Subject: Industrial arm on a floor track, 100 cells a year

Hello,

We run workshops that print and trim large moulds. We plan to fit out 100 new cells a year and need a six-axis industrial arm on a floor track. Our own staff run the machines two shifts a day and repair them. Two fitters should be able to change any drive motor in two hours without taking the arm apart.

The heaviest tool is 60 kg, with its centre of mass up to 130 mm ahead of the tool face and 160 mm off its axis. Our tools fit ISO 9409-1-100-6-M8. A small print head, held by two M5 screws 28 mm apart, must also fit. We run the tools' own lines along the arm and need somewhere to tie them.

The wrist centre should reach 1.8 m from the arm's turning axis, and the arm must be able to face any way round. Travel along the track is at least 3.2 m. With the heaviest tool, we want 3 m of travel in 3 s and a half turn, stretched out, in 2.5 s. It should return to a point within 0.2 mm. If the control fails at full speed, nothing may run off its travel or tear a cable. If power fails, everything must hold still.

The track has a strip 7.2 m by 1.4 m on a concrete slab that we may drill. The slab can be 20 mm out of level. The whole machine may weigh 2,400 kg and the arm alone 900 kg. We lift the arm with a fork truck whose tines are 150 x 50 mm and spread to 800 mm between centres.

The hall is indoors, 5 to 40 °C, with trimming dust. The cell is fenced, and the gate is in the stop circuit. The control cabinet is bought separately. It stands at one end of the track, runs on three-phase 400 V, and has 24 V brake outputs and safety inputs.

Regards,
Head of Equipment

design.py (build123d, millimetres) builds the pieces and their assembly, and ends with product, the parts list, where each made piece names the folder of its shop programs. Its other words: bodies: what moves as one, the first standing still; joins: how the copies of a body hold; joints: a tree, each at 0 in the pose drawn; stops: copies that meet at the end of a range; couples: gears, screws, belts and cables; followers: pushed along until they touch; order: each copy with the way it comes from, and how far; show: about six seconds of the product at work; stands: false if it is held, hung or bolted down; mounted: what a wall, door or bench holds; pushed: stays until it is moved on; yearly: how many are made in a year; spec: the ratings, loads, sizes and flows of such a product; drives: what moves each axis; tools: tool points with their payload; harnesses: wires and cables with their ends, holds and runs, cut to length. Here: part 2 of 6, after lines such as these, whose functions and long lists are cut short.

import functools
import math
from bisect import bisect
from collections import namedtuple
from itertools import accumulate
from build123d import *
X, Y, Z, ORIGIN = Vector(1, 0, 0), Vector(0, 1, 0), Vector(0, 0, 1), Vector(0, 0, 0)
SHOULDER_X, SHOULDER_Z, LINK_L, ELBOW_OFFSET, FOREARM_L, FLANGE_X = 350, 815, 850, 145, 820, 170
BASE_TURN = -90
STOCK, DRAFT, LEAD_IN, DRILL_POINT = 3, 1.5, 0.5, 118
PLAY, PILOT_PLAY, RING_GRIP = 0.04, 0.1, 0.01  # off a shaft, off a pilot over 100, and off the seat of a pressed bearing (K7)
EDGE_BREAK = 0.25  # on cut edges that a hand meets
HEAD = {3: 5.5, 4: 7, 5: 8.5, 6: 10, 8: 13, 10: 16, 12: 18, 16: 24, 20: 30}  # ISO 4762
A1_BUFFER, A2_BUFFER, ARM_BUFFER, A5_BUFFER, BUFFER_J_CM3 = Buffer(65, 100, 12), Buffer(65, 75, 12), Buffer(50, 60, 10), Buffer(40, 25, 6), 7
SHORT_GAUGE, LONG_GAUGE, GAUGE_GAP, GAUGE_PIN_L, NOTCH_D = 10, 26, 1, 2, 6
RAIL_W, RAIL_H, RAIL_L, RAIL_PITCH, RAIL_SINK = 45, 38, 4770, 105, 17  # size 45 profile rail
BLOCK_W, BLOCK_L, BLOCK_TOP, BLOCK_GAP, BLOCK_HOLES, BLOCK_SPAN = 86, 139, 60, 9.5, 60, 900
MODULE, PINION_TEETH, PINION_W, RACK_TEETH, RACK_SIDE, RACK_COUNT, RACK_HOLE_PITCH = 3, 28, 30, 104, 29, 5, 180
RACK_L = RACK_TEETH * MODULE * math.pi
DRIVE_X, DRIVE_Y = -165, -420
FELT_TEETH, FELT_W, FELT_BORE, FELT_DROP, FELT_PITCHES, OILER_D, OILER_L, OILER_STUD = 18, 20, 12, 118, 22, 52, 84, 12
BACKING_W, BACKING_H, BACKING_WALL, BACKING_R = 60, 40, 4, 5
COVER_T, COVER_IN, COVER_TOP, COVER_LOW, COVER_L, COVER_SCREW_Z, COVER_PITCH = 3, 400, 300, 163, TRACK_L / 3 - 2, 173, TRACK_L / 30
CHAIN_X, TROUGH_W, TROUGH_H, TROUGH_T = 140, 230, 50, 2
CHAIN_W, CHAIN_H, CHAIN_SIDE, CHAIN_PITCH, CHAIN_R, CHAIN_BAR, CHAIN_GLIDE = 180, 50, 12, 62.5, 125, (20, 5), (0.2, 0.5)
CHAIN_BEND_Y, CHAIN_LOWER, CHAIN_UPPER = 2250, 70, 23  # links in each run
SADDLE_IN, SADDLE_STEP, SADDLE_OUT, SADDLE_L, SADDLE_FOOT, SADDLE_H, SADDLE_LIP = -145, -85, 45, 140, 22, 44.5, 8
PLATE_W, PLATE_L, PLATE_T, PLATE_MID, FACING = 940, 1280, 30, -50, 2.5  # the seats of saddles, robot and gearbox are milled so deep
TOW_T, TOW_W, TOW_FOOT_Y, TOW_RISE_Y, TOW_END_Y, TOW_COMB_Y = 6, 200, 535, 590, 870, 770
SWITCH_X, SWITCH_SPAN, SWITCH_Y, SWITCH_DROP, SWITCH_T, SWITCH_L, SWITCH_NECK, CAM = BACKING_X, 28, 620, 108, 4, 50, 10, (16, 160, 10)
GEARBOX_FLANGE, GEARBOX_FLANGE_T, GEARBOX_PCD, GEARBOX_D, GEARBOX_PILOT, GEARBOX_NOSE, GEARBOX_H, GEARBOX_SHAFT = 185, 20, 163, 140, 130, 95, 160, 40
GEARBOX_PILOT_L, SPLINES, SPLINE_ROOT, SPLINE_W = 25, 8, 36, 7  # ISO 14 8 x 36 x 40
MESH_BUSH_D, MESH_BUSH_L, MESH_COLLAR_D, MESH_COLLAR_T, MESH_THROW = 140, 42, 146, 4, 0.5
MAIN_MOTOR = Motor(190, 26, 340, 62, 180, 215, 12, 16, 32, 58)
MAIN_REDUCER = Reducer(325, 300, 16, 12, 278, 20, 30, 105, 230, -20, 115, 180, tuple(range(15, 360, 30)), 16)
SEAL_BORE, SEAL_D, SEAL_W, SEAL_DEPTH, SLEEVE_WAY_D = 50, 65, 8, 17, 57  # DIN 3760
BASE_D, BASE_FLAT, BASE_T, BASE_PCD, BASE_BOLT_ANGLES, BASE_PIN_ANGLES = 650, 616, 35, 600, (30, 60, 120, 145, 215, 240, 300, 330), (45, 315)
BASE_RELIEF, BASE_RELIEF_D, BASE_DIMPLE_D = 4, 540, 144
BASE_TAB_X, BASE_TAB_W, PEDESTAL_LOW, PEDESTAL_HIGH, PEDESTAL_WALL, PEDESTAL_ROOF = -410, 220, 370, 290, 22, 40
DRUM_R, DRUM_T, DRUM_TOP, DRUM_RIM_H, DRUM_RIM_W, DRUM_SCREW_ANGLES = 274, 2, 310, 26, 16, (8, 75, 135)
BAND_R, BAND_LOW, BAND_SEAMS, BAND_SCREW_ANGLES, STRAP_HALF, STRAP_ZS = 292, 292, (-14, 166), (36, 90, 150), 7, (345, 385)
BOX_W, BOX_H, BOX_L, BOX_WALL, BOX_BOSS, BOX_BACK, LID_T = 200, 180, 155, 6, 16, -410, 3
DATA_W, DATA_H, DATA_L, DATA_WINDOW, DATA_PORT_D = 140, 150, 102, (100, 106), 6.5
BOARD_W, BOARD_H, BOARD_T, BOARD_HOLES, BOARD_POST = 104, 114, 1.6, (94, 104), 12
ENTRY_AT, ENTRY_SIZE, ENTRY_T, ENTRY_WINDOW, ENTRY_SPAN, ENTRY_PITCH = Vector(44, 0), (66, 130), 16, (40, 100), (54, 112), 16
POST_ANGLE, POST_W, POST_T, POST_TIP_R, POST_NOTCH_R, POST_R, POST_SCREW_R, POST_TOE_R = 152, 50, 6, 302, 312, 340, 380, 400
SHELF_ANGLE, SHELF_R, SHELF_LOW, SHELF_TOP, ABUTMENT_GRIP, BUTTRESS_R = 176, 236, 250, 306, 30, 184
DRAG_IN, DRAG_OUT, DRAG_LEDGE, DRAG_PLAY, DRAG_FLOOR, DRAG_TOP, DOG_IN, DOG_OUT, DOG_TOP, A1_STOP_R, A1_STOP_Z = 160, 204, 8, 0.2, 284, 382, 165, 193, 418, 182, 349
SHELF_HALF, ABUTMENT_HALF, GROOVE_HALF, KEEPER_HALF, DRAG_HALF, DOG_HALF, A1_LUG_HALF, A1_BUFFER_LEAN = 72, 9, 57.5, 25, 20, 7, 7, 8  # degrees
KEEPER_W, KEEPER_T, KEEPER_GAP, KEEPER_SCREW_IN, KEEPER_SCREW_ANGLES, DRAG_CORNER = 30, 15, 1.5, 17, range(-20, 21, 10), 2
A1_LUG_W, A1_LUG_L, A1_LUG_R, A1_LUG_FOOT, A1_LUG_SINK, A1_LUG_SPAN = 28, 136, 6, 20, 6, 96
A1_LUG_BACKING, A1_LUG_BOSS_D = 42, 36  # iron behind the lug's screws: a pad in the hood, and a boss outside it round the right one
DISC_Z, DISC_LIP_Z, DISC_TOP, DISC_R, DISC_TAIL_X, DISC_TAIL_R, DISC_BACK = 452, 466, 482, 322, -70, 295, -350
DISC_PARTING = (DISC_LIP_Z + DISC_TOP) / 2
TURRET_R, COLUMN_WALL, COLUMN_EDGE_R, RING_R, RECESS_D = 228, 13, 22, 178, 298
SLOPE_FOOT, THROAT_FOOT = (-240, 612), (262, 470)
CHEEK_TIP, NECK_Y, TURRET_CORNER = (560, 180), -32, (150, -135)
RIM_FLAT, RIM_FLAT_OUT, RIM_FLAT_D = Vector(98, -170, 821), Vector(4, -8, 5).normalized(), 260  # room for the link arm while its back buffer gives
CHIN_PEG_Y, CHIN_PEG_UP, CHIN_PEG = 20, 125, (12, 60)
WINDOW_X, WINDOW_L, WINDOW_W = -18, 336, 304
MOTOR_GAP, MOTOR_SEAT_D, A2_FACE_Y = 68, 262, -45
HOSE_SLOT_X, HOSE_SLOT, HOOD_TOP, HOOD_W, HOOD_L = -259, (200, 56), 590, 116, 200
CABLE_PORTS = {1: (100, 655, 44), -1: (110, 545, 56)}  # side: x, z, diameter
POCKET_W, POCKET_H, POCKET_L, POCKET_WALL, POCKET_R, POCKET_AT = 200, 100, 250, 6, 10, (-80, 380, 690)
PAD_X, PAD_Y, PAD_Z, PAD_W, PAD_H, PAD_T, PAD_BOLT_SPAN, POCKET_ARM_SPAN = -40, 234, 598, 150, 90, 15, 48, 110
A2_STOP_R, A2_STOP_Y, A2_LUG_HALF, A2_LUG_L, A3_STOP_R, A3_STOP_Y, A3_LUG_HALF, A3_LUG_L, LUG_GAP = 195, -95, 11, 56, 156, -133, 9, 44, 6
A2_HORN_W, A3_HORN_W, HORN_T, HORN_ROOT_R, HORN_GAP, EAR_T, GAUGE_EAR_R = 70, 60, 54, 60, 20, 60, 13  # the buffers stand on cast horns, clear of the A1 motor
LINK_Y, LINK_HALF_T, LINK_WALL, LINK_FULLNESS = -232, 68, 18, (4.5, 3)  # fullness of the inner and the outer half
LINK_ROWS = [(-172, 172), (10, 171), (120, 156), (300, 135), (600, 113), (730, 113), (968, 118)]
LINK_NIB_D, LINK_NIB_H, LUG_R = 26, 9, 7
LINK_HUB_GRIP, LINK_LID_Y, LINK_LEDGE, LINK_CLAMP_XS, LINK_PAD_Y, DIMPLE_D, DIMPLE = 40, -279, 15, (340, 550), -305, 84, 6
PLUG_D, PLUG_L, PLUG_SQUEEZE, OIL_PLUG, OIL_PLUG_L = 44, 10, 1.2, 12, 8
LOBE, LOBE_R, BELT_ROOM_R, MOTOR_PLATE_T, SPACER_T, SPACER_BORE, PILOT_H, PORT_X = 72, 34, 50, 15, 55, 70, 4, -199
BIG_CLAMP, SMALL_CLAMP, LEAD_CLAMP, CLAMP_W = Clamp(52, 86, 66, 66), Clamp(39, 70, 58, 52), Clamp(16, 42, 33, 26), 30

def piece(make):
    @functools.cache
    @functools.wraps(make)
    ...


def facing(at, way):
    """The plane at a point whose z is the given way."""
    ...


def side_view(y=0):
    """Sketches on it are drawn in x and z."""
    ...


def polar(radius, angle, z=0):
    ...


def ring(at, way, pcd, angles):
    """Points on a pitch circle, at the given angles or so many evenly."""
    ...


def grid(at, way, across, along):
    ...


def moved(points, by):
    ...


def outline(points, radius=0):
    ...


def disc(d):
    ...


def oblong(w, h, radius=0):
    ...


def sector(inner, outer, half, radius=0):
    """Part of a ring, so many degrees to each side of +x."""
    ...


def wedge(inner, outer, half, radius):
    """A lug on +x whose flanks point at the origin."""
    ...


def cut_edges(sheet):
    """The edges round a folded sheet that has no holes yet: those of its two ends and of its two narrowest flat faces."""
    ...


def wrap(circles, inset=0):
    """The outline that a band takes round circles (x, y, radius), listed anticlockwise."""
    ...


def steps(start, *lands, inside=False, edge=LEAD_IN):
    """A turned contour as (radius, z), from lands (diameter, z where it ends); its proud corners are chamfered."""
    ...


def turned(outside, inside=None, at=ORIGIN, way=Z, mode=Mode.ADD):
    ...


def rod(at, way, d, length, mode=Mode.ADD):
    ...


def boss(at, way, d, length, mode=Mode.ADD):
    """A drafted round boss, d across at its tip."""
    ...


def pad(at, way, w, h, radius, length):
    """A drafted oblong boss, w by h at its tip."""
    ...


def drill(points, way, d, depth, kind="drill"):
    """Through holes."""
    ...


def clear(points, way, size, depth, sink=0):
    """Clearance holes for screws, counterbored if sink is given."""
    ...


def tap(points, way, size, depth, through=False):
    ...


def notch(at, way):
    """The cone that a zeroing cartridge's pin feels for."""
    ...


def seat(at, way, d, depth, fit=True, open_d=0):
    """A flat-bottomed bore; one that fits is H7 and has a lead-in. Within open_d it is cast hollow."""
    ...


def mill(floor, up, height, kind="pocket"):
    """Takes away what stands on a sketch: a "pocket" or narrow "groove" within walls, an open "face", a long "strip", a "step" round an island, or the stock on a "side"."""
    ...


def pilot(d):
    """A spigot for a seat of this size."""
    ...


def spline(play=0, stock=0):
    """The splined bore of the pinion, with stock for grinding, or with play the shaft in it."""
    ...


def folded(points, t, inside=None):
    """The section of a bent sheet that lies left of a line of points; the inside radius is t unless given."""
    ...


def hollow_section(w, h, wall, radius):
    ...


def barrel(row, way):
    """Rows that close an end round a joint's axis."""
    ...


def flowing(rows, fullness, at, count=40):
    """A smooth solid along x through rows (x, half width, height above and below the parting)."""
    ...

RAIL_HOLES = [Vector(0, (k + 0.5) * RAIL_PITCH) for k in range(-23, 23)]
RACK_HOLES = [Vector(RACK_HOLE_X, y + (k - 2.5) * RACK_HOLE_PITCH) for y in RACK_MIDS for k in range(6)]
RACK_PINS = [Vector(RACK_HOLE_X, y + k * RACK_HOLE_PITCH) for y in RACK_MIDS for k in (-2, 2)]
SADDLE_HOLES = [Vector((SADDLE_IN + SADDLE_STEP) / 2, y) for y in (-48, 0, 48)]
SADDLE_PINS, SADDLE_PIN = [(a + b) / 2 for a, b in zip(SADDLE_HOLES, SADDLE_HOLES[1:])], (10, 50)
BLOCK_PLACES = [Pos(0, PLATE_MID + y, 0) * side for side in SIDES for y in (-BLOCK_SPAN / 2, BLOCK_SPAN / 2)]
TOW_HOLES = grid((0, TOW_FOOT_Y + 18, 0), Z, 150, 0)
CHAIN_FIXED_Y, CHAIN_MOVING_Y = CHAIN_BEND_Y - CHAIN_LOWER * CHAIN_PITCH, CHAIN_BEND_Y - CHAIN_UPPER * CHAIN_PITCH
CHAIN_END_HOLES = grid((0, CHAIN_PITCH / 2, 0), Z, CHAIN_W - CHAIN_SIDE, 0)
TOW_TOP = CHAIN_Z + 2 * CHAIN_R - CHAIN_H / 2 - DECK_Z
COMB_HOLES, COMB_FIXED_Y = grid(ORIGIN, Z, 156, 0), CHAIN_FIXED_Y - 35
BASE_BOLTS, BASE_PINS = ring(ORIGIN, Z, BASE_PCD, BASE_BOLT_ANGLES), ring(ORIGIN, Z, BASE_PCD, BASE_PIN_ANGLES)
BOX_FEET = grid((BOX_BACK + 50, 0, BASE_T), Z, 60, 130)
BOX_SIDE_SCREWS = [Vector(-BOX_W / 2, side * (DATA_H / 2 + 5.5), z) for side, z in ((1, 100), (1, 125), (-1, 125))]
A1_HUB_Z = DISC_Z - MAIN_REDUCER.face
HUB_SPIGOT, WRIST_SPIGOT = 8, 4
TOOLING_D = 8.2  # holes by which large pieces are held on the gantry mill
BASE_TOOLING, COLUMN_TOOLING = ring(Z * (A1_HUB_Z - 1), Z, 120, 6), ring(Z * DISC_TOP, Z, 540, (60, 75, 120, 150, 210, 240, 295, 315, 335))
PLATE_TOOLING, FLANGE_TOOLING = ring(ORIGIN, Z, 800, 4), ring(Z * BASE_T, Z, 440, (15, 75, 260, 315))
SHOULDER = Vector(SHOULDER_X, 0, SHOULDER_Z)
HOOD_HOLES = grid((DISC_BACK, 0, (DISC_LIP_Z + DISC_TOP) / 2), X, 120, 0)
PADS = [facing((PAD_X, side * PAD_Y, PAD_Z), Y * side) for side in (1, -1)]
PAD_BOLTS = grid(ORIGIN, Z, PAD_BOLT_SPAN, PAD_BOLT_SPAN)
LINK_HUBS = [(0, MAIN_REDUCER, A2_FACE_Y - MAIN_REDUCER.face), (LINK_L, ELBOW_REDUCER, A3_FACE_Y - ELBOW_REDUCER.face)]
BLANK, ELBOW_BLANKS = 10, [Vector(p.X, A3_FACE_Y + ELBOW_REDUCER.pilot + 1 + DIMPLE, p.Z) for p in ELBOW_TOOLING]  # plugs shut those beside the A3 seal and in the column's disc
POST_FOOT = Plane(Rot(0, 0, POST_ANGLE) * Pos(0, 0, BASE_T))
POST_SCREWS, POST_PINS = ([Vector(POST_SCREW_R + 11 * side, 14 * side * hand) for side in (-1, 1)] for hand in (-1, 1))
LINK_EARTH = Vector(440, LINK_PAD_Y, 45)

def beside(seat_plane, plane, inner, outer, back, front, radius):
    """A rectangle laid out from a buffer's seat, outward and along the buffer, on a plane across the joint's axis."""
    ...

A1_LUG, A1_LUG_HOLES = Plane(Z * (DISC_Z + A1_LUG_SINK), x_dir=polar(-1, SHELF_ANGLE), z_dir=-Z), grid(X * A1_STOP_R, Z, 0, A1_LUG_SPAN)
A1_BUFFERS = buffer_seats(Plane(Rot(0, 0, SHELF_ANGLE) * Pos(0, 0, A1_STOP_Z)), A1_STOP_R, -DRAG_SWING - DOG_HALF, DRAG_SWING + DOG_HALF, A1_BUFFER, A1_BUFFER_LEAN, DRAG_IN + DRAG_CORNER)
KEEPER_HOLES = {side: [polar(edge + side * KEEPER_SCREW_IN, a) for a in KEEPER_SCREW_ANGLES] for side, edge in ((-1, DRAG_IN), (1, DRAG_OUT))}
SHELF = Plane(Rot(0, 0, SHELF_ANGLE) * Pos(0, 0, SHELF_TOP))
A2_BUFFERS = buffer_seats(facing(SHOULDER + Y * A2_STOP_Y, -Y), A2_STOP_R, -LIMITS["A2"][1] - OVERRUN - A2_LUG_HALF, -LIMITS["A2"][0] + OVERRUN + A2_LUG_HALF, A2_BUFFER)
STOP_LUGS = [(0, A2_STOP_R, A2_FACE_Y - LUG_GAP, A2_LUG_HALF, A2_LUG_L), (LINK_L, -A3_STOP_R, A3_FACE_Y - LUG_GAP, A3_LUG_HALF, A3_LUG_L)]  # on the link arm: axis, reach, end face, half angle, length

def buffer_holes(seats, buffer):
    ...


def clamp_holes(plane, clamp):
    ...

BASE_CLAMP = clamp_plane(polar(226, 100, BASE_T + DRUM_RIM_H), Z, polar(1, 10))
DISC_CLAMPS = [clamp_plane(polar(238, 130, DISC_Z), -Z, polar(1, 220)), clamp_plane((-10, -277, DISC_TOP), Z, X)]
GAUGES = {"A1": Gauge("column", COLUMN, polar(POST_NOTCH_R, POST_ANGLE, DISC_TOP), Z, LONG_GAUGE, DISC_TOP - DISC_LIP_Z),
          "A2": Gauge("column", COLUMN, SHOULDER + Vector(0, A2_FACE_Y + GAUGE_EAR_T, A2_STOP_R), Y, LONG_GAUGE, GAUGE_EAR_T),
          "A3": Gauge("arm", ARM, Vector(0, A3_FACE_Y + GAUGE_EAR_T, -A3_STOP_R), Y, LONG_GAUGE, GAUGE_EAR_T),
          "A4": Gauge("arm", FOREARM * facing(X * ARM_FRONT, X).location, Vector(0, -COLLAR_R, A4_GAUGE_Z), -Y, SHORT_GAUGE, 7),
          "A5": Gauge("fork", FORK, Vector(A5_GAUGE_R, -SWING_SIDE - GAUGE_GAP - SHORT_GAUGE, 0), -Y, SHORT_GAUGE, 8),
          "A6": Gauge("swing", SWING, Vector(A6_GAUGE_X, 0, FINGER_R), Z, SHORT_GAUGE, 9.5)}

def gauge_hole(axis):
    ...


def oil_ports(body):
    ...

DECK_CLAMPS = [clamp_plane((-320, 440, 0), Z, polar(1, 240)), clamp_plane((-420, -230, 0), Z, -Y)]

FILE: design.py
def rail_section(grow=0):
    half = [(RAIL_W / 2, 0), (RAIL_W / 2, 12), (RAIL_W / 2 - 7, 18), (RAIL_W / 2 - 7, 24), (RAIL_W / 2, 30), (RAIL_W / 2, RAIL_H - 4), (RAIL_W / 2 - 4, RAIL_H + grow)]
    return side_view() * outline([(u + grow, v) for u, v in half] + [(-u - grow, v) for u, v in half[::-1]])


@piece
def make_rail():
    with BuildPart() as rail:
        extrude(rail_section(), RAIL_L / 2, both=True)
        clear(moved(RAIL_HOLES, Z * RAIL_H), -Z, 12, RAIL_H, sink=RAIL_SINK)
    return rail.part


@piece
def make_guide_block():
    with BuildPart() as block:
        extrude(Pos(0, 0, BLOCK_GAP) * oblong(BLOCK_W, BLOCK_L - 42), BLOCK_TOP - BLOCK_GAP)
        extrude(Pos(0, 0, BLOCK_GAP) * oblong(BLOCK_W - 2, BLOCK_L), BLOCK_TOP - BLOCK_GAP - 2)
        extrude(rail_section(PLAY), BLOCK_L, both=True, mode=Mode.SUBTRACT)
        tap(grid(Z * BLOCK_TOP, Z, BLOCK_HOLES, BLOCK_HOLES), -Z, 10, 17)
    return block.part


@piece
def make_rack():
    """A matched set of butted lengths; its back is x = 0."""
    # The lengths are drawn as one
    pitch, lean, tip, end = MODULE * math.pi, math.tan(math.radians(20)), -RACK_SIDE, RACK_COUNT * RACK_L / 2
    root, low, high = tip + 2.25 * MODULE, pitch / 4 + 1.25 * MODULE * lean, pitch / 4 - MODULE * lean
    teeth = [(x, (k + 0.5) * pitch - end + v) for k in range(RACK_COUNT * RACK_TEETH) for x, v in ((root, -low), (tip, -high), (tip, high), (root, low))]
    with BuildPart() as rack:
        extrude(outline([(0, -end), (root, -end), *teeth, (root, end), (0, end)]), RACK_SIDE)
        clear(moved(RACK_HOLES, Z * RACK_SIDE), -Z, 8, RACK_SIDE, sink=8.5)
        drill(RACK_PINS, Z, 8, RACK_SIDE)
    return rack.part


@piece
def make_chain(moving):
    """The run that lies in the trough, or the bend and the run that the carriage tows; the origin is the middle of the bend."""
    # The links of each part are drawn as one, and don't roll
    bend_links = round(math.pi * CHAIN_R / CHAIN_PITCH)
    links = [Pos(-(k + 0.5) * CHAIN_PITCH, -CHAIN_R) for k in range(CHAIN_LOWER)]
    links += [Rot(0, 0, (k + 0.5) * 180 / bend_links) * Pos(0, -CHAIN_R) for k in range(bend_links)]
    links += [Pos(-(k + 0.5) * CHAIN_PITCH, CHAIN_R) * Rot(0, 0, 180) for k in range(CHAIN_UPPER)]
    parting = Plane.XZ.offset(CHAIN_R - CHAIN_H / 2 - CHAIN_GLIDE[moving]), Keep.BOTTOM if moving else Keep.TOP
    nick = outline([(-7, CHAIN_H / 2 + 6), (0, 6), (7, CHAIN_H / 2 + 6)])
    count, z, links = (CHAIN_UPPER, CHAIN_R, links[CHAIN_LOWER:]) if moving else (CHAIN_LOWER, -CHAIN_R, links[:-CHAIN_UPPER])
    with BuildSketch() as side:
        Circle(CHAIN_R + CHAIN_H / 2)
        Circle(CHAIN_R - CHAIN_H / 2, mode=Mode.SUBTRACT)
        split(bisect_by=Plane.YZ)
        add(Pos(-count * CHAIN_PITCH / 2, z) * oblong(count * CHAIN_PITCH, CHAIN_H))
        add([link * Pos(CHAIN_PITCH / 2, 0) * nick for link in links[moving:-1]], mode=Mode.SUBTRACT)
        split(None, *parting)
    with BuildSketch() as bars:
        add([link * Pos(0, way * (CHAIN_H - CHAIN_BAR[1] - 5) / 2) * oblong(*CHAIN_BAR) for link in links[moving:] for way in (-1, 1)])
        split(None, *parting)
    with BuildPart() as chain:
        for x in (-CHAIN_W / 2, CHAIN_W / 2 - CHAIN_SIDE):
            extrude(Plane.YZ.offset(x) * side.sketch, CHAIN_SIDE)
        extrude(Plane.YZ.offset(CHAIN_SIDE - CHAIN_W / 2) * bars.sketch, CHAIN_W - 2 * CHAIN_SIDE)
        clear(moved(CHAIN_END_HOLES, (0, -count * CHAIN_PITCH, z + CHAIN_H / 2)), -Z, 6, CHAIN_H)
    return chain.part


# ======== Carriage
@piece
def make_saddle():
    """Sits on a guide block with its lip against the block's datum edge, and reaches in under the cover's edge to carry the plate."""
    with BuildPart() as saddle:
        extrude(Pos((SADDLE_IN + SADDLE_OUT) / 2, 0, -SADDLE_LIP) * oblong(SADDLE_OUT - SADDLE_IN, SADDLE_L), SADDLE_LIP + SADDLE_H)
        mill(Pos(7, 0) * oblong(BLOCK_W + 14, SADDLE_L + 24, 12), -Z, SADDLE_LIP)
        mill(Pos((SADDLE_STEP + SADDLE_OUT) / 2 + 6, 0, SADDLE_FOOT) * oblong(SADDLE_OUT - SADDLE_STEP + 12, SADDLE_L + 24, 12), Z, SADDLE_H - SADDLE_FOOT)
        clear(grid(Z * SADDLE_FOOT, Z, BLOCK_HOLES, BLOCK_HOLES), -Z, 10, SADDLE_FOOT, sink=10)
        tap(moved(SADDLE_HOLES, Z * SADDLE_H), -Z, 12, 26)
        drill(moved(SADDLE_PINS, Z * SADDLE_H), -Z, 10, SADDLE_LIP + SADDLE_H, "ream")
    return saddle.part


DRIVE = Vector(DRIVE_X, DRIVE_Y, -FACING)
MESH_BUSH = DRIVE + Y * MESH_THROW
OILER = DRIVE + Vector(MODULE * (PINION_TEETH - FELT_TEETH) / 2, FELT_PITCHES * MODULE * math.pi, FACING - PLATE_T)
SADDLE_BOLTS = [(place * Pos(p)).position for place in BLOCK_PLACES for p in SADDLE_HOLES]
PLATE_PINS = [(place * Pos(p)).position for place in BLOCK_PLACES[2:] for p in SADDLE_PINS]  # the rail nearer the rack leads; the other side's saddles find their own place
DECK_EARTH, SWITCH_HOLES, SWITCHES = Vector(60, -650), grid(Y * 545, Z, 36, 0), grid((0, SWITCH_Y, -SWITCH_DROP), Z, SWITCH_SPAN, 0)


def carriage_outline():
    return Pos(0, PLATE_MID) * oblong(PLATE_W, PLATE_L, 10)


@piece
def make_carriage_plate():
    """Its top is z = 0, and the origin lies on A1."""
    with BuildPart() as plate:
        extrude(carriage_outline(), -PLATE_T)
        for place in BLOCK_PLACES:
            mill(place * Pos((SADDLE_IN + SADDLE_STEP) / 2, 0, FACING - PLATE_T) * oblong(SADDLE_STEP - SADDLE_IN + 12, SADDLE_L + 12, 12), -Z, FACING)
        seat(ORIGIN, -Z, BASE_D + 6, FACING, fit=False)
        seat((DRIVE_X, DRIVE_Y, 0), -Z, GEARBOX_FLANGE + 5, FACING, fit=False)
        chamfer(plate.faces().sort_by(SortBy.AREA)[-2:].edges(), EDGE_BREAK)
        seat(MESH_BUSH, -Z, MESH_COLLAR_D + 3, MESH_COLLAR_T, fit=False)
        seat(MESH_BUSH - Z * MESH_COLLAR_T, -Z, MESH_BUSH_D, PLATE_T - FACING - MESH_COLLAR_T + 0.5)
        tap(ring(DRIVE, Z, GEARBOX_PCD, 8), -Z, 10, 18)
        tap([p.rotate(Axis.Z, BASE_TURN) - Z * FACING for p in BASE_BOLTS], -Z, 20, PLATE_T - FACING, through=True)
        drill([p.rotate(Axis.Z, BASE_TURN) - Z * FACING for p in BASE_PINS], -Z, 20, PLATE_T - FACING, "ream")
        drill(PLATE_PINS, -Z, 10, PLATE_T - FACING, "ream")
        drill(PLATE_TOOLING, -Z, TOOLING_D, PLATE_T)
        clear(SADDLE_BOLTS, -Z, 12, PLATE_T - FACING, sink=12.5)
        tap([OILER], Z, 8, OILER_STUD + 3)
        tap([DECK_EARTH, *moved(TOW_HOLES, X * CHAIN_X)], -Z, 8, 18)
        tap([p for plane in DECK_CLAMPS for p in clamp_holes(plane, LEAD_CLAMP)] + moved(SWITCH_HOLES, X * SWITCH_X), -Z, 6, 14)
    return plate.part


MESH_BUSH_TURNING = steps(-MESH_BUSH_L, (pilot(MESH_BUSH_D), -MESH_COLLAR_T), (MESH_COLLAR_D, 0)), steps(-MESH_BUSH_L, (GEARBOX_PILOT - 4, 0), inside=True)


@piece
def make_mesh_bush():
    """The gearbox's eccentric seat. With the gearbox's screws slack, a hook spanner turns it from below to set the pinion to the rack."""
    with BuildPart() as bush:
        turned(*MESH_BUSH_TURNING)
        seat(Y * -MESH_THROW, -Z, GEARBOX_PILOT, MESH_BUSH_L + 0.5, open_d=GEARBOX_PILOT - 6)
        for angle in range(0, 360, 60):
            drill([polar(MESH_BUSH_D / 2, angle, 7 - MESH_BUSH_L)], polar(-1, angle), 8, 6)
    return bush.part


@piece
def make_tow_bracket():
    """Carries the chain's moving end; its origin lies under the foot's front edge."""
    rise, end = TOW_RISE_Y - TOW_FOOT_Y, TOW_END_Y - TOW_FOOT_Y
    with BuildPart() as bracket:
        extrude(Plane.YZ * folded([(0, 0), (rise, 0), (rise, TOW_TOP - TOW_T), (end, TOW_TOP - TOW_T)], TOW_T), TOW_W / 2, both=True)
        chamfer(cut_edges(bracket), EDGE_BREAK)
        clear(moved(TOW_HOLES, Y * -TOW_FOOT_Y), Z, 8, TOW_T)
        tap(moved(moved(CHAIN_END_HOLES, Y * CHAIN_MOVING_Y) + moved(COMB_HOLES, Y * TOW_COMB_Y), (0, -TOW_FOOT_Y, TOW_TOP)), -Z, 6, TOW_T, through=True)
    return bracket.part


@piece
def make_switch_bracket():
    edge = PLATE_MID + PLATE_L / 2 + SWITCH_T
    with BuildPart() as bracket:
        extrude(Plane.YZ * folded([(edge - 64, 0), (edge, 0), (edge, -SWITCH_DROP), (SWITCH_Y + 18, -SWITCH_DROP)], SWITCH_T), BACKING_W / 2, both=True)
        clear(SWITCH_HOLES, Z, 6, SWITCH_T)
        drill(SWITCHES, Z, 12.5, SWITCH_T)
    return bracket.part


@piece
def make_switch_cam():
    with BuildPart() as cam:
        extrude(oblong(*CAM[:2]), CAM[2])
    return cam.part


def tooth_gap(module, teeth, backlash):
    """The gap between two involute teeth of 20 degrees, on the +x axis."""
    pitch_r, pressure = module * teeth / 2, math.radians(20)
    base_r, root_r, tip_r = pitch_r * math.cos(pressure), pitch_r - 1.25 * module, pitch_r + 1.3 * module

    def flank(r, side):
        roll = math.acos(min(base_r / r, 1))
        half = (math.pi * module / 2 + backlash) / (2 * pitch_r) + math.tan(roll) - roll - math.tan(pressure) + pressure
        return polar(r, side * math.degrees(half))
    radii = [base_r + (tip_r - base_r) * (k / 6) ** 1.5 for k in range(7)]
    edges = [Edge.make_spline([flank(r, side) for r in radii]) for side in (-1, 1)]
    edges += [Edge.make_line(flank(root_r, side), flank(base_r, side)) for side in (-1, 1)]
    edges += [Edge.make_line(flank(r, -1), flank(r, 1)) for r in (root_r, tip_r)]
    return Face(Wire.combine(edges)[0])


PINION_BACKLASH, FELT_BACKLASH = 0.05, 0.2
PINION_TURNING = steps(0, (MODULE * (PINION_TEETH + 2), PINION_W), edge=1), steps(0, (SPLINE_ROOT, PINION_W), inside=True)
PINION_WASHER = 56, 6


@piece
def make_pinion():
    with BuildPart() as pinion:
        turned(*PINION_TURNING)
        with BuildSketch():
            with PolarLocations(0, PINION_TEETH, 180 / PINION_TEETH):
                add(tooth_gap(MODULE, PINION_TEETH, PINION_BACKLASH))
        extrude(amount=PINION_W, mode=Mode.SUBTRACT)
        extrude(spline(), PINION_W, mode=Mode.SUBTRACT)
    return pinion.part


@piece
def make_pinion_washer():
    with BuildPart() as washer:
        extrude(disc(PINION_WASHER[0]), PINION_WASHER[1])
        clear([ORIGIN], Z, 12, PINION_WASHER[1])
    return washer.part


# ======== Base
@functools.cache
def base_skin():
    top = A1_HUB_Z + HUB_SPIGOT + STOCK
    with BuildPart() as skin:
        with BuildSketch(Plane.XY.offset(BASE_RELIEF)) as foot:
            Circle(BASE_D / 2)
            Rectangle(BASE_FLAT, BASE_FLAT, mode=Mode.INTERSECT)
        extrude(amount=-BASE_RELIEF - STOCK, taper=DRAFT)
        with BuildSketch(Plane.XY.offset(BASE_RELIEF)):
            add(foot.sketch_local)
            with Locations((BASE_TAB_X / 2, 0)):
                RectangleRounded(-BASE_TAB_X, BASE_TAB_W, 12)
            with Locations(polar(POST_R, POST_ANGLE)):
                RectangleRounded(3 * POST_W, 2.4 * POST_W, 12)
        extrude(amount=BASE_T - BASE_RELIEF, taper=DRAFT)
        rim = BASE_T + DRUM_RIM_H
        turned([(DRUM_R + STOCK + 1, BASE_T), (DRUM_R + STOCK, rim)], [(DRUM_R - DRUM_RIM_W - 2, BASE_T), (DRUM_R - DRUM_RIM_W, rim)])
        extrude(Plane.YZ * outline([(-BOX_W / 2 - 2, BASE_T), (BOX_W / 2 + 2, BASE_T), (BOX_W / 2 + 4, rim), (-BOX_W / 2 - 4, rim)]), BOX_BACK, mode=Mode.SUBTRACT)
        turned([(PEDESTAL_LOW / 2, BASE_T), (PEDESTAL_HIGH / 2, top)])
        fillet([e for e in skin.edges().filter_by(GeomType.CIRCLE) if abs(e.radius - PEDESTAL_LOW / 2) < 0.1], 12)
        loft([BASE_CLAMP.offset(-DRUM_RIM_H) * oblong(96, 44, 6), BASE_CLAMP * oblong(92, 40, 4)])
        extrude(SHELF.offset(SHELF_LOW - SHELF_TOP) * sector(PEDESTAL_HIGH / 4, SHELF_R, SHELF_HALF, 12), SHELF_TOP + STOCK - SHELF_LOW, taper=DRAFT)
        for side in (-1, 1):
            extrude(SHELF * Rot(0, 0, side * (SHELF_HALF - ABUTMENT_HALF - 1)) * sector(PEDESTAL_HIGH / 2 + 2 * STOCK, SHELF_R - STOCK, ABUTMENT_HALF, 9), DRAG_TOP - SHELF_TOP, taper=DRAFT)
            for inner, outer, short, half, high in ((PEDESTAL_HIGH / 2 + 1, BUTTRESS_R, 2, ABUTMENT_HALF + 3, DRAG_TOP), (MAIN_REDUCER.hub / 2 + 10, BUTTRESS_R - 10, 5, ABUTMENT_HALF + 5, A1_HUB_Z)):  # a buttress, and its web to the pedestal
                loft([Rot(0, 0, SHELF_ANGLE + side * (SHELF_HALF - short)) * Pos(0, 0, z) * sector(inner + less, outer - less, half - less / 2, 9) for z, less in ((SHELF_LOW, 0), (high, 3))], ruled=True)
        boss(Z * top, -Z, MAIN_REDUCER.hub - 2 * STOCK, HUB_SPIGOT, Mode.SUBTRACT)
        boss(Z * (top - HUB_SPIGOT), -Z, BASE_DIMPLE_D, STOCK + 1, Mode.SUBTRACT)
        for at in BASE_BOLTS:
            boss(at + Z * BASE_T, Z, 32, STOCK)
    return skin.part


@functools.cache
def base_room():
    with BuildPart() as room:
        turned([(PEDESTAL_LOW / 2 - PEDESTAL_WALL + 4, -STOCK), (PEDESTAL_HIGH / 2 - PEDESTAL_WALL + 13, SHELF_LOW - 10), (MAIN_REDUCER.hub / 2, A1_HUB_Z - PEDESTAL_ROOF - STOCK)])
        fillet(room.edges().sort_by(Axis.Z)[-1], 12)
        boss(Z * -STOCK, Z, BASE_RELIEF_D, STOCK + BASE_RELIEF)
    return room.part


@piece
def make_base():
    r, top = MAIN_REDUCER, A1_HUB_Z + HUB_SPIGOT
    with BuildPart() as base:
        add(base_skin())
        add(base_room(), mode=Mode.SUBTRACT)
        seat(Z * -STOCK, Z, BASE_D + 2, STOCK, fit=False, open_d=BASE_RELIEF_D)
        seat(Z * (top + STOCK), -Z, PEDESTAL_HIGH + 4, STOCK, fit=False, open_d=r.hub - 8)
        seat(Z * top, -Z, r.hub, HUB_SPIGOT, open_d=BASE_DIMPLE_D)
        for at in ring(Z * (A1_HUB_Z - PEDESTAL_ROOF - STOCK), Z, r.hub_pcd, r.hub_angles):
            seat(at, Z, 30, STOCK, fit=False)
        drill(BASE_TOOLING, -Z, TOOLING_D, PEDESTAL_ROOF + STOCK)
        clear(ring(Z * A1_HUB_Z, Z, r.hub_pcd, r.hub_angles), -Z, r.hub_screw, PEDESTAL_ROOF)
        mill(Pos(0, 0, BASE_T) * Face(Wire.make_circle(DRUM_R + 10), [Wire.make_circle(DRUM_R)]), Z, DRUM_RIM_H, "step")
        for at in BASE_BOLTS:
            seat(at + Z * (BASE_T + STOCK), -Z, 35, STOCK, fit=False)
        clear(moved(BASE_BOLTS, Z * BASE_T), -Z, 20, BASE_T)
        drill(BASE_PINS, Z, 20, BASE_T, "ream")
        mill(Pos(BASE_FLAT / 2 + 11, 0, BASE_T + 0.5) * oblong(24, 130, 11), -Z, BASE_T + STOCK, "side")  # the gate is dressed off
        for outer, high in ((DRAG_IN - DRAG_LEDGE, top - SHELF_TOP), (SHELF_R + 8, STOCK)):  # the keepers' seat, and room for the buffers to bulge
            mill(SHELF * sector(DRAG_IN - KEEPER_W - 2, outer, SHELF_HALF - 2 * ABUTMENT_HALF, 11), Z, high, "groove")
        for plane in A1_BUFFERS:
            mill(beside(plane, SHELF, -62, 62, 0, 44, 11), Z, DRAG_TOP - SHELF_TOP)
            clear([plane.offset(-ABUTMENT_GRIP).origin], plane.z_dir, A1_BUFFER.thread, ABUTMENT_GRIP)
            mill(beside(plane, Plane.XY.offset(A1_STOP_Z - 12), -21, 21, -ABUTMENT_GRIP - 40, -ABUTMENT_GRIP, 11), Z, DRAG_TOP - A1_STOP_Z + 12)
        mill(SHELF.offset(DRAG_FLOOR - SHELF_TOP) * sector(DRAG_IN - DRAG_LEDGE - DRAG_PLAY, DRAG_OUT + DRAG_LEDGE + DRAG_PLAY, GROOVE_HALF, 11), Z, SHELF_TOP - DRAG_FLOOR, "groove")
        tap([SHELF.from_local_coords(p) for holes in KEEPER_HOLES.values() for p in holes], -Z, 10, 18)
        tap(BOX_FEET + [POST_FOOT.from_local_coords(p) for p in POST_SCREWS], -Z, 6, 14)
        drill([POST_FOOT.from_local_coords(p) for p in POST_PINS], -Z, 6, BASE_T - BASE_RELIEF, "ream")
        drill(FLANGE_TOOLING, -Z, TOOLING_D, BASE_T + STOCK)
        tap(clamp_holes(BASE_CLAMP, BIG_CLAMP), -Z, 6, 14)
        for angle in (side * a for a in DRUM_SCREW_ANGLES for side in (-1, 1)):
            tap([polar(DRUM_R, angle, BASE_T + DRUM_RIM_H / 2)], polar(-1, angle), 6, 10)
    return base.part


def drag_stop_tiers():
    """Outline and height of its runner, its post and its dog."""
    return [(sector(DRAG_IN - DRAG_LEDGE, DRAG_OUT + DRAG_LEDGE, DRAG_HALF, 11), SHELF_TOP - DRAG_PLAY - DRAG_FLOOR),
            (sector(DRAG_IN, DRAG_OUT, DOG_HALF, DRAG_CORNER), DRAG_TOP - DRAG_FLOOR), (sector(DOG_IN, DOG_OUT, DOG_HALF, DRAG_CORNER), DOG_TOP - DRAG_FLOOR)]


@piece
def make_drag_stop():
    """The origin lies on A1. The column's lug passes over the buffers and meets the dog."""
    with BuildPart() as stop:
        for face, height in drag_stop_tiers():
            extrude(face, height)
        fillet(stop.faces().filter_by(Plane.XY).sort_by(Axis.Z)[1].inner_wires()[0].edges(), DRAG_CORNER / 2)
    return stop.part


def keeper(edge, side):
    """Reaches over one edge of the drag stop's greased runner; the origin lies on A1."""
    with BuildPart() as strip:
        extrude(sector(*sorted((edge + side * KEEPER_GAP, edge + side * KEEPER_W)), KEEPER_HALF, 3), KEEPER_T)
        clear(KEEPER_HOLES[side], Z, 10, KEEPER_T)
    return strip.part


@piece
def make_inner_keeper():
    return keeper(DRAG_IN, -1)


@piece
def make_outer_keeper():
    return keeper(DRAG_OUT, 1)


@piece
def make_gauge_post():
    """Stands on the base, with the origin on A1, and holds A1's notch up to the column's disc."""
    top = DISC_TOP - LONG_GAUGE - GAUGE_GAP - BASE_T
    with BuildPart() as post:
        extrude(side_view() * folded([(POST_TIP_R, top - POST_T), (POST_R, top - POST_T), (POST_R, 0), (POST_TOE_R, 0)], POST_T), POST_W / 2, both=True)
        chamfer(cut_edges(post), EDGE_BREAK)
        clear(POST_SCREWS, Z, 6, POST_T)
        drill(POST_PINS, Z, 6, POST_T, "ream")
        notch((POST_NOTCH_R, 0, top), -Z)
    return post.part


def shell(radius, low, high, start, sweep):
    """Rolled sheet round the z axis."""
    revolve(Rot(0, 0, start) * (Plane.XZ * outline([(radius, low), (radius + DRUM_T, low), (radius + DRUM_T, high), (radius, high)])), Axis.Z, sweep)


SEAM = 0.2  # degrees left open at each end of a rolled half
DRUM_NOTCH = math.degrees(math.asin((BOX_W / 2 + 1) / DRUM_R))


@piece
def make_drum_left():
    with BuildPart() as drum:
        shell(DRUM_R, 0, BOX_H + 1, SEAM, 180 - DRUM_NOTCH - SEAM)
        shell(DRUM_R, BOX_H + 1, DRUM_TOP - BASE_T, SEAM, 180 - 2 * SEAM)
        for angle in DRUM_SCREW_ANGLES:
            clear([polar(DRUM_R + DRUM_T, angle, DRUM_RIM_H / 2)], polar(-1, angle), 6, DRUM_T)
    return drum.part


@piece
def make_drum_right():
    with BuildPart() as drum:
        mirror(make_drum_left(), Plane.XZ)
    return drum.part


@piece
def make_band():
    with BuildPart() as band:
        shell(BAND_R, 0, DISC_LIP_Z - BAND_LOW, SEAM, 180 - 2 * SEAM)
        for angle in BAND_SCREW_ANGLES:
            clear([polar(BAND_R + DRUM_T, angle, (DISC_Z + DISC_LIP_Z) / 2 - BAND_LOW)], polar(-1, angle), 6, DRUM_T)
        for angle in (STRAP_HALF / 2, 180 - STRAP_HALF / 2):
            clear([polar(BAND_R + DRUM_T, angle, z - BAND_LOW) for z in STRAP_ZS], polar(-1, angle), 6, DRUM_T)
    return band.part


STRAP_T, STRAP_EDGE = 6, 20


@piece
def make_band_strap():
    with BuildPart() as strap:
        with BuildSketch(Plane.XZ.rotated((0, 0, -STRAP_HALF))):
            with Locations((BAND_R - STRAP_T / 2, sum(STRAP_ZS) / 2 - BAND_LOW)):
                Rectangle(STRAP_T, STRAP_ZS[1] - STRAP_ZS[0] + 2 * STRAP_EDGE)
        revolve(axis=Axis.Z, revolution_arc=2 * STRAP_HALF)
        for angle in (-STRAP_HALF / 2, STRAP_HALF / 2):
            tap([polar(BAND_R, angle, z - BAND_LOW) for z in STRAP_ZS], polar(-1, angle), 6, STRAP_T, through=True)
    return strap.part

def box_section(w, h, port=0):
    """An extruded case with a screw boss in each corner."""
    u, v, a, b = w / 2 - BOX_WALL, h / 2 - BOX_WALL, w / 2 - BOX_BOSS, h / 2 - BOX_BOSS
    room = [(u, -b), (u, b), (a, b), (a, v), (-a, v), (-a, b), (-u, b), (-u, -b), (-a, -b), (-a, -v), (a, -v), (a, -b)]
    return Face(oblong(w, h, 5).outer_wire(), [outline(room, 2).outer_wire(), *(Pos(p) * Wire.make_circle(port / 2) for p in box_corners(w, h) if port)])


def box_corners(w, h, z=0):
    return grid(Z * z, Z, w - BOX_BOSS, h - BOX_BOSS)


@piece
def make_junction_box():
    """It lies along z, with the connector panel on z = 0 and the data box on -x."""
    with BuildPart() as box:
        extrude(box_section(BOX_W, BOX_H), BOX_L)
        tap(box_corners(BOX_W, BOX_H), Z, 5, 12)
        tap(box_corners(BOX_W, BOX_H, BOX_L), -Z, 5, 12)
        wall = Plane((-BOX_W / 2, 0, BOX_L / 2), x_dir=Z, z_dir=-X)
        mill(wall.offset(-BOX_WALL - 0.5) * oblong(*DATA_WINDOW, 12), -X, BOX_WALL + 0.5)
        tap([wall.from_local_coords(p) for p in box_corners(DATA_W, DATA_H)], X, 5, BOX_WALL, through=True)
        tap(BOX_SIDE_SCREWS, X, 5, 9)
        clear([(p.Y, -BOX_H / 2, p.X - BOX_BACK) for p in BOX_FEET], Y, 6, BOX_WALL)
    return box.part


@piece
def make_box_back():
    with BuildPart() as back:
        extrude(oblong(BOX_W, BOX_H, 5), LID_T)
        clear(box_corners(BOX_W, BOX_H), Z, 5, LID_T)
        extrude(Pos(ENTRY_AT) * oblong(*ENTRY_WINDOW, 4), LID_T, mode=Mode.SUBTRACT)
        clear(grid(ENTRY_AT, Z, *ENTRY_SPAN), Z, 4, LID_T)
    return back.part


INLET_AT, INLET_CUTOUT, INLET_HOLES = Vector(30, 20), (82, 35), (103, 32)  # heavy-duty bulkhead housing, size 16 B
PANEL_SOCKETS, EARTH_STUDS = {"data": Vector(-30, -35), "track resolver": Vector(-62, -35)}, [Vector(68, -30), Vector(68, -60)]
PANEL_PLUGS = {"data": ("Data socket", "M17 6"), "track resolver": ("Panel socket", "M12 8")}  # the plug that brings 24 V fits no resolver socket


@piece
def make_connector_panel():
    with BuildPart() as panel:
        extrude(oblong(BOX_W, BOX_H, 5), LID_T)
        extrude(Pos(INLET_AT) * oblong(*INLET_CUTOUT, 3), LID_T, mode=Mode.SUBTRACT)
        clear(box_corners(BOX_W, BOX_H), Z, 5, LID_T)
        clear(EARTH_STUDS, Z, 6, LID_T)
        drill(PANEL_SOCKETS.values(), Z, 16.2, LID_T)
        clear(grid(INLET_AT, Z, *INLET_HOLES), Z, 4, LID_T)
    return panel.part


@piece
def make_data_box():
    with BuildPart() as box:
        extrude(box_section(DATA_W, DATA_H, DATA_PORT_D), DATA_L)
    return box.part


BOARD_POSTS = [*grid(ORIGIN, Z, *BOARD_HOLES), ORIGIN]


@piece
def make_data_lid():
    with BuildPart() as lid:
        extrude(oblong(DATA_W, DATA_H, 5), LID_T)
        clear(box_corners(DATA_W, DATA_H), Z, 5, LID_T)
        clear(BOARD_POSTS, Z, 3, LID_T)
    return lid.part


@piece
def make_resolver_board():
    with BuildPart() as board:
        extrude(oblong(BOARD_W, BOARD_H), BOARD_T)
        drill(BOARD_POSTS, Z, 3.2, BOARD_T)
    return board.part


# ======== Rotating column
def tangent(centre, radius, point, side):
    """Where a line from a point touches a circle."""
    reach = Vector(point) - Vector(centre)
    return Vector(centre) + polar(radius, math.degrees(math.atan2(reach.Y, reach.X) + side * math.acos(radius / reach.length)))


CHIN_WAY = (tangent((SHOULDER_X, SHOULDER_Z), RING_R, THROAT_FOOT, 1) - Vector(THROAT_FOOT)).normalized()
CHIN = facing(side_view(CHIN_PEG_Y).from_local_coords(Vector(THROAT_FOOT) + CHIN_WAY * CHIN_PEG_UP), (CHIN_WAY.Y, 0, -CHIN_WAY.X))


def disc_outline():
    with BuildSketch() as plan:
        add(wrap([(0, 0, DISC_R), (DISC_TAIL_X, 0, DISC_TAIL_R)]))
        split(bisect_by=Plane.YZ.offset(DISC_BACK - STOCK))
    return plan.face()


@functools.cache
def column_body(inset=0):
    """The hood over the A1 motor that runs out into the shoulder ring: its plan, cut to its side view."""
    centre = (SHOULDER_X, SHOULDER_Z)
    with BuildPart() as hood:
        with BuildSketch(Plane.XY.offset(DISC_LIP_Z)) as plan:
            left, right = tangent(ORIGIN, TURRET_R, CHEEK_TIP, 1), polar(TURRET_R, -80)
            with BuildLine():
                back = ThreePointArc(left, (-TURRET_R, 0), right)
                flank = TangentArc(right, TURRET_CORNER, tangent=back % 1)
                neck = flank @ 1 + (flank % 1) * ((NECK_Y - TURRET_CORNER[1]) / (flank % 1).Y)
                Polyline(TURRET_CORNER, neck, (CHEEK_TIP[0], NECK_Y), CHEEK_TIP, left)
            make_face()
            fillet(plan.vertices().sort_by_distance(neck)[0], 24)
            if inset:
                offset(amount=-inset)
        extrude(amount=SHOULDER_Z + RING_R - DISC_Z, taper=DRAFT)
        with BuildSketch(side_view()):
            crown, chin = tangent(centre, RING_R, SLOPE_FOOT, -1), tangent(centre, RING_R, THROAT_FOOT, 1)
            root = Vector(THROAT_FOOT) + (Vector(THROAT_FOOT) - chin) * 0.2
            with BuildLine():
                ThreePointArc(chin, (SHOULDER_X, SHOULDER_Z + RING_R), crown)
                Polyline(crown, SLOPE_FOOT, (SLOPE_FOOT[0], root.Y), root, chin)
            make_face()
            if inset:
                offset(amount=-inset)
        extrude(amount=DISC_R, both=True, mode=Mode.INTERSECT)
        fillet([hood.edges().sort_by_distance((SHOULDER_X + RING_R, CHEEK_TIP[1], SHOULDER_Z))[0]], COLUMN_EDGE_R - inset)
        rod(RIM_FLAT - RIM_FLAT_OUT * inset, RIM_FLAT_OUT, RIM_FLAT_D, COLUMN_EDGE_R, Mode.SUBTRACT)
    return hood.part


def stop_horn(plane, mode=Mode.ADD):
    """Stands out of the shoulder ring behind a buffer."""
    at, back = plane.offset(-HORN_T / 2).origin, side_view(A2_FACE_Y + EAR_T)
    root = SHOULDER + (at - SHOULDER) * 0.7
    corners = [plane.from_local_coords((u * A2_HORN_W, 0, v)) for u, v in ((-0.5, 0), (0.5, 0), (0.25, -HORN_T), (-0.5, -HORN_T))]
    ear, horn = wrap([(at.X, at.Z, HORN_T / 2 - 1), (root.X, root.Z, HORN_ROOT_R)]), outline([(p.X, p.Z) for p in corners], 3)
    for face, length in ((ear, EAR_T), (horn, A2_FACE_Y + EAR_T - A2_STOP_Y + A2_HORN_W / 2)):
        extrude(back * face.split(Plane.YZ.offset(MAIN_MOTOR.side / 2 + HORN_GAP)), length, mode=mode)


def buffer_bay(wall=0):
    """The hood steps back for the upper A2 buffer and the lug that meets it."""
    half = A2_BUFFER.d / 2 + 10 + wall
    extrude(beside(A2_BUFFERS[1], side_view(A2_FACE_Y + wall), -half, half, -wall, 2 * A2_BUFFER.length, 4 + wall), TURRET_R, mode=Mode.SUBTRACT)


@functools.cache
def column_skin():
    with BuildPart() as skin:
        add(column_body())
        buffer_bay()
        for z in (DISC_LIP_Z, DISC_TOP):
            extrude(Pos(0, 0, DISC_PARTING) * disc_outline(), z - DISC_PARTING, taper=DRAFT)
        boss(Z * DISC_LIP_Z, -Z, 2 * (BAND_R + STOCK), DISC_LIP_Z - DISC_Z)
        boss(Z * DISC_Z, -Z, MAIN_REDUCER.od + 6, STOCK)
        boss(A1_LUG.from_local_coords((A1_STOP_R, A1_LUG_SPAN / 2)), Z, A1_LUG_BOSS_D, A1_LUG_BACKING)
        boss(Z * (DISC_Z - STOCK), Z, MAIN_REDUCER.body - 8, MAIN_REDUCER.pilot + 1 + STOCK, Mode.SUBTRACT)
        rod(SHOULDER + Y * 10, -Y, 2 * RING_R - 12, 10 - A2_FACE_Y + STOCK)
        for plane in A2_BUFFERS:
            stop_horn(plane)
        ear = GAUGES["A2"]  # flat on top: the column stands on it in the mill
        extrude(side_view(ear.at.Y) * Pos(ear.at.X, ear.at.Z) * outline([(-60, -45), (60, -45), (24, GAUGE_EAR_R), (-24, GAUGE_EAR_R)], 8), ear.wall)
        for side, low in ((1, DISC_LIP_Z), (-1, PAD_Z - PAD_H / 2)):  # the harness passes under the right pad
            pad((PAD_X, side * (PAD_Y - 26), low), Z, PAD_W + 10, 52 + 2 * STOCK, 6, PAD_Z + PAD_H / 2 - low)
    return skin.part


@functools.cache
def column_room():
    """The hollow of the hood, with its window, the A2 motor's recess and the cable ports."""
    motor_y = A2_FACE_Y + MOTOR_GAP + STOCK
    with BuildPart() as room:
        add(column_body(COLUMN_WALL))
        split(bisect_by=Plane.XY.offset(DISC_TOP + 2))
        turned([(MAIN_REDUCER.body / 2 + 14, DISC_TOP), (MOTOR_SEAT_D / 2 + 5, DISC_Z + MOTOR_GAP + STOCK)], mode=Mode.SUBTRACT)
        rod(SHOULDER + Y * motor_y, -Y, 2 * RING_R - 8, MOTOR_GAP + 2 * COLUMN_WALL, Mode.SUBTRACT)
        for side in (1, -1):
            extrude(Pos(PAD_X, side * (PAD_Y - 20), DISC_TOP) * oblong(PAD_W - 40, 44, 10), PAD_Z + PAD_H / 2 - DISC_TOP, mode=Mode.SUBTRACT)
        extrude(A1_LUG * Pos(A1_STOP_R, 0) * oblong(A1_LUG_W + 12, A1_LUG_L, 16), -A1_LUG_BACKING, mode=Mode.SUBTRACT)
        buffer_bay(COLUMN_WALL)
        rod(SHOULDER + Y * motor_y, Y, RECESS_D, TURRET_R)
        with BuildSketch(Plane.XY.offset(SLOPE_FOOT[1])):
            with Locations((WINDOW_X, 0)):
                Ellipse(WINDOW_L / 2, WINDOW_W / 2)
        extrude(amount=SHOULDER_Z + RING_R - SLOPE_FOOT[1])
        for plane in A2_BUFFERS:
            stop_horn(plane, Mode.SUBTRACT)
        rod(SHOULDER + Y * (A2_FACE_Y - STOCK), Y, MAIN_REDUCER.body - 2 * STOCK, MAIN_REDUCER.pilot + 1 + STOCK)
        rod(SHOULDER + Y * A2_FACE_Y, Y, SLEEVE_WAY_D, MOTOR_GAP + 2 * STOCK)
        rod(Z * (DISC_Z + MAIN_REDUCER.pilot + 1), Z, SLEEVE_WAY_D, MOTOR_GAP)
        extrude(Pos(HOSE_SLOT_X, 0, DISC_Z) * oblong(*HOSE_SLOT[::-1], 24), DISC_TOP - DISC_Z + 1)
        for side, (x, z, d) in CABLE_PORTS.items():
            rod((x, side * 120, z), Y * side, d, 115)
    return room.part


@functools.cache
def column_casting():
    with BuildPart() as casting:
        add(column_skin())
        add(column_room(), mode=Mode.SUBTRACT)
    return casting.part


def drive_seats(face, way, reducer, motor, gap, turn=0, open_d=0):
    """A wall with a reducer on one face and, gap further along way, its motor on the other."""
    seat(face, way, reducer.body, reducer.pilot + 1, open_d=reducer.body - 10)
    tap(ring(face, way, reducer.pcd, reducer.count), way, reducer.screw, 2 * reducer.screw)
    seat(face + way * gap, -way, motor.pilot, PILOT_H + 1, open_d=open_d)
    floor = DIMPLE if open_d else PILOT_H + 1
    seat(face + way * (gap - floor), -way, SEAL_D, SEAL_DEPTH - floor)
    tap(ring(face + way * gap, way, motor.pcd, [turn + a for a in range(45, 360, 90)]), -way, motor.screw, 2 * motor.screw)


@piece
def make_column():
    a2_face = SHOULDER + Y * A2_FACE_Y
    with BuildPart() as column:
        add(column_casting())
        seat(Z * (DISC_Z - STOCK), Z, MAIN_REDUCER.od + 10, STOCK, fit=False, open_d=MAIN_REDUCER.hub)
        mill(Pos(0, 0, DISC_LIP_Z) * Face(Wire.make_circle(BAND_R + 8), [Wire.make_circle(BAND_R)]), -Z, DISC_LIP_Z - DISC_Z, "step")
        mill(Pos(DISC_BACK - 12, 0, DISC_TOP + 0.5) * oblong(24, HOOD_L + 40, 11), -Z, DISC_TOP - DISC_LIP_Z + 0.5, "side")
        mill(Pos(0, 0, DISC_Z + MOTOR_GAP) * oblong(MAIN_MOTOR.side + 2, MAIN_MOTOR.side + 2, MAIN_MOTOR.corner / 2 + 1), Z, STOCK)
        drive_seats(Z * DISC_Z, Z, MAIN_REDUCER, MAIN_MOTOR, MOTOR_GAP)
        seat(a2_face - Y * STOCK, Y, 2 * RING_R - 8, STOCK, fit=False, open_d=MAIN_REDUCER.body - 10)
        seat(a2_face + Y * (MOTOR_GAP + STOCK), -Y, MOTOR_SEAT_D, STOCK, fit=False)
        drive_seats(a2_face, Y, MAIN_REDUCER, MAIN_MOTOR, MOTOR_GAP)
        mill(A1_LUG * Pos(A1_STOP_R, 0) * oblong(A1_LUG_W + PILOT_PLAY, A1_LUG_L + PILOT_PLAY, A1_LUG_R), -Z, A1_LUG_SINK + 1)
        tap([A1_LUG.from_local_coords(p) for p in A1_LUG_HOLES], Z, 16, 29)
        buffer_holes(A2_BUFFERS, A2_BUFFER)
        for plane in PADS:
            mill(plane * oblong(PAD_W + 40, PAD_H + 12, 12), plane.z_dir, 8)
            tap([plane.from_local_coords(p) for p in PAD_BOLTS], -plane.z_dir, 16, 29)
        tap(HOOD_HOLES, X, 6, 12)
        drill([CHIN.origin], -CHIN.z_dir, CHIN_PEG[0], COLUMN_WALL, "ream")
        drill(COLUMN_TOOLING, -Z, TOOLING_D, DISC_TOP - DISC_Z)
        tap(COLUMN_TOOLING, -Z, BLANK, OIL_PLUG_L + 3)
        for plane in DISC_CLAMPS:
            tap(clamp_holes(plane, BIG_CLAMP), -plane.z_dir, 6, 12)
        for angle in (a + turn for a in BAND_SCREW_ANGLES for turn in BAND_SEAMS):
            tap([polar(BAND_R, angle, (DISC_Z + DISC_LIP_Z) / 2)], polar(-1, angle), 6, 10)
        gauge_hole("A1")
        gauge_hole("A2")
        oil_ports("column")
    return column.part


A1_LUG_H = DISC_Z + A1_LUG_SINK - DRAG_TOP - 2


def stop_lug_outlines():
    """Of its foot, and of its head."""
    return Pos(A1_STOP_R, 0) * oblong(A1_LUG_W, A1_LUG_L, A1_LUG_R), wedge(A1_STOP_R - A1_LUG_W / 2, A1_STOP_R + A1_LUG_W / 2, A1_LUG_HALF, 3)


@piece
def make_stop_lug():
    """The origin lies on A1. Its foot sits in a pocket under the column, which takes the shear."""
    with BuildPart() as lug:
        for face, height in zip(stop_lug_outlines(), (A1_LUG_FOOT, A1_LUG_H)):
            extrude(face, height)
        clear(A1_LUG_HOLES, Z, 16, A1_LUG_FOOT)
    return lug.part


@piece
def make_hose_hood():
    """Covers the slot where the harness comes up through the column's disc."""
    high = HOOD_TOP - DISC_LIP_Z
    with BuildPart() as hood:
        extrude(side_view() * folded([(HOOD_W, high), (-COVER_T, high), (-COVER_T, 0)], COVER_T), HOOD_L / 2, both=True)
        extrude(Plane.YZ.offset(3 * COVER_T) * folded([(HOOD_L / 2 + 8, 20), (HOOD_L / 2 + 8, high), (0, high)], COVER_T), HOOD_W - 3 * COVER_T)
        clear(moved(HOOD_HOLES, (-DISC_BACK - COVER_T, 0, -DISC_LIP_Z)), X, 6, COVER_T)
    return hood.part


@piece
def make_fork_pocket():
    with BuildPart() as pocket:
        extrude(Plane.YZ * hollow_section(POCKET_W, POCKET_H, POCKET_WALL, POCKET_R), POCKET_L / 2, both=True)
    return pocket.part


@piece
def make_pocket_foot():
    with BuildPart() as foot:
        extrude(oblong(PAD_W, PAD_H, 8), PAD_T)
        clear(PAD_BOLTS, Z, 16, PAD_T)
    return foot.part


@piece
def make_pocket_arm():
    out, up, half = POCKET_AT[1] - PAD_Y - PAD_T, POCKET_AT[2] - POCKET_H / 2 - PAD_Z, PAD_H / 2 - 10
    with BuildPart() as arm:
        extrude(outline([(0, -half), (25, -half), (out, up - 15), (out, up), (out - POCKET_W / 2 + 15, up), (0, half)]), PAD_T)
    return arm.part


# ======== Link arm
LINK_MID = Plane((0, LINK_Y, 0), x_dir=X, z_dir=Y)


def lid_d(reducer):
    return reducer.hub_pcd + HEAD[reducer.hub_screw] + 44


@functools.cache
def link_skin():
    rows = [(x, half, LINK_HALF_T, LINK_HALF_T) for x, half in LINK_ROWS]
    with BuildPart() as skin:
        add(flowing([*barrel(rows[0], 1), *rows[1:-1], *barrel(rows[-1], -1)], LINK_FULLNESS, LINK_MID))
        for x, reducer, y in LINK_HUBS:
            boss((x, LINK_Y + 10, 0), Y, reducer.body + 4, y + HUB_SPIGOT + STOCK - LINK_Y - 10)
            boss((x, y + HUB_SPIGOT + STOCK, 0), -Y, reducer.hub - 2 * STOCK, HUB_SPIGOT, Mode.SUBTRACT)
            boss((x, y + STOCK, 0), -Y, DIMPLE_D, STOCK + DIMPLE, Mode.SUBTRACT)
        pad((A2_STOP_R - 5, LINK_Y + 50, 0), Y, 130, 160, 30, 28)
        for x, reach, y, half, length in STOP_LUGS:
            extrude(facing((x, y + STOCK, 0), -Y) * wedge(reach - length / 2, reach + length / 2, half, LUG_R), y + STOCK - LINK_Y - 55, taper=-DRAFT)
        boss(LINK_EARTH + Y * 18, -Y, 24, 18)
        boss((LINK_ROWS[-1][0] - LINK_NIB_H, LINK_Y, 0), X, LINK_NIB_D, 2 * LINK_NIB_H)
        for x in LINK_CLAMP_XS:
            pad((x, LINK_Y - 55, 0), -Y, CLAMP_W + 8, SMALL_CLAMP.length + 8, 6, LINK_Y - 55 - LINK_PAD_Y)
    return skin.part


@functools.cache
def link_room():
    """The hollow between the hubs, and in each hub the room for its screws."""
    with BuildPart() as room:
        add(flowing([(x, half - LINK_WALL, LINK_HALF_T - LINK_WALL, LINK_HALF_T - LINK_WALL) for x, half in ((140, 153), *LINK_ROWS[3:5], (748, 113))], LINK_FULLNESS, LINK_MID, 8))
        for (x, reducer, y), (_, half) in zip(LINK_HUBS, (LINK_ROWS[0], LINK_ROWS[-1])):
            mouth, wide, ledge, floor = lid_d(reducer) / 2 - 18, half - 26, LINK_LID_Y + LINK_LEDGE, y - LINK_HUB_GRIP - STOCK
            turned([(mouth, LINK_PAD_Y), (mouth, ledge), (wide - 6, ledge), (wide, ledge + 6), (wide, floor - 6), (wide - 6, floor), (DIMPLE_D / 2, floor), (DIMPLE_D / 2, floor + STOCK + DIMPLE)], at=X * x, way=Y)
        for start, end, wide in ((40, 165, 272), (715, LINK_L - 15, 182)):
            extrude(Plane.YZ.offset(start) * Pos(LINK_Y - 6, 0) * oblong(50, wide, 12), end - start)
    return room.part
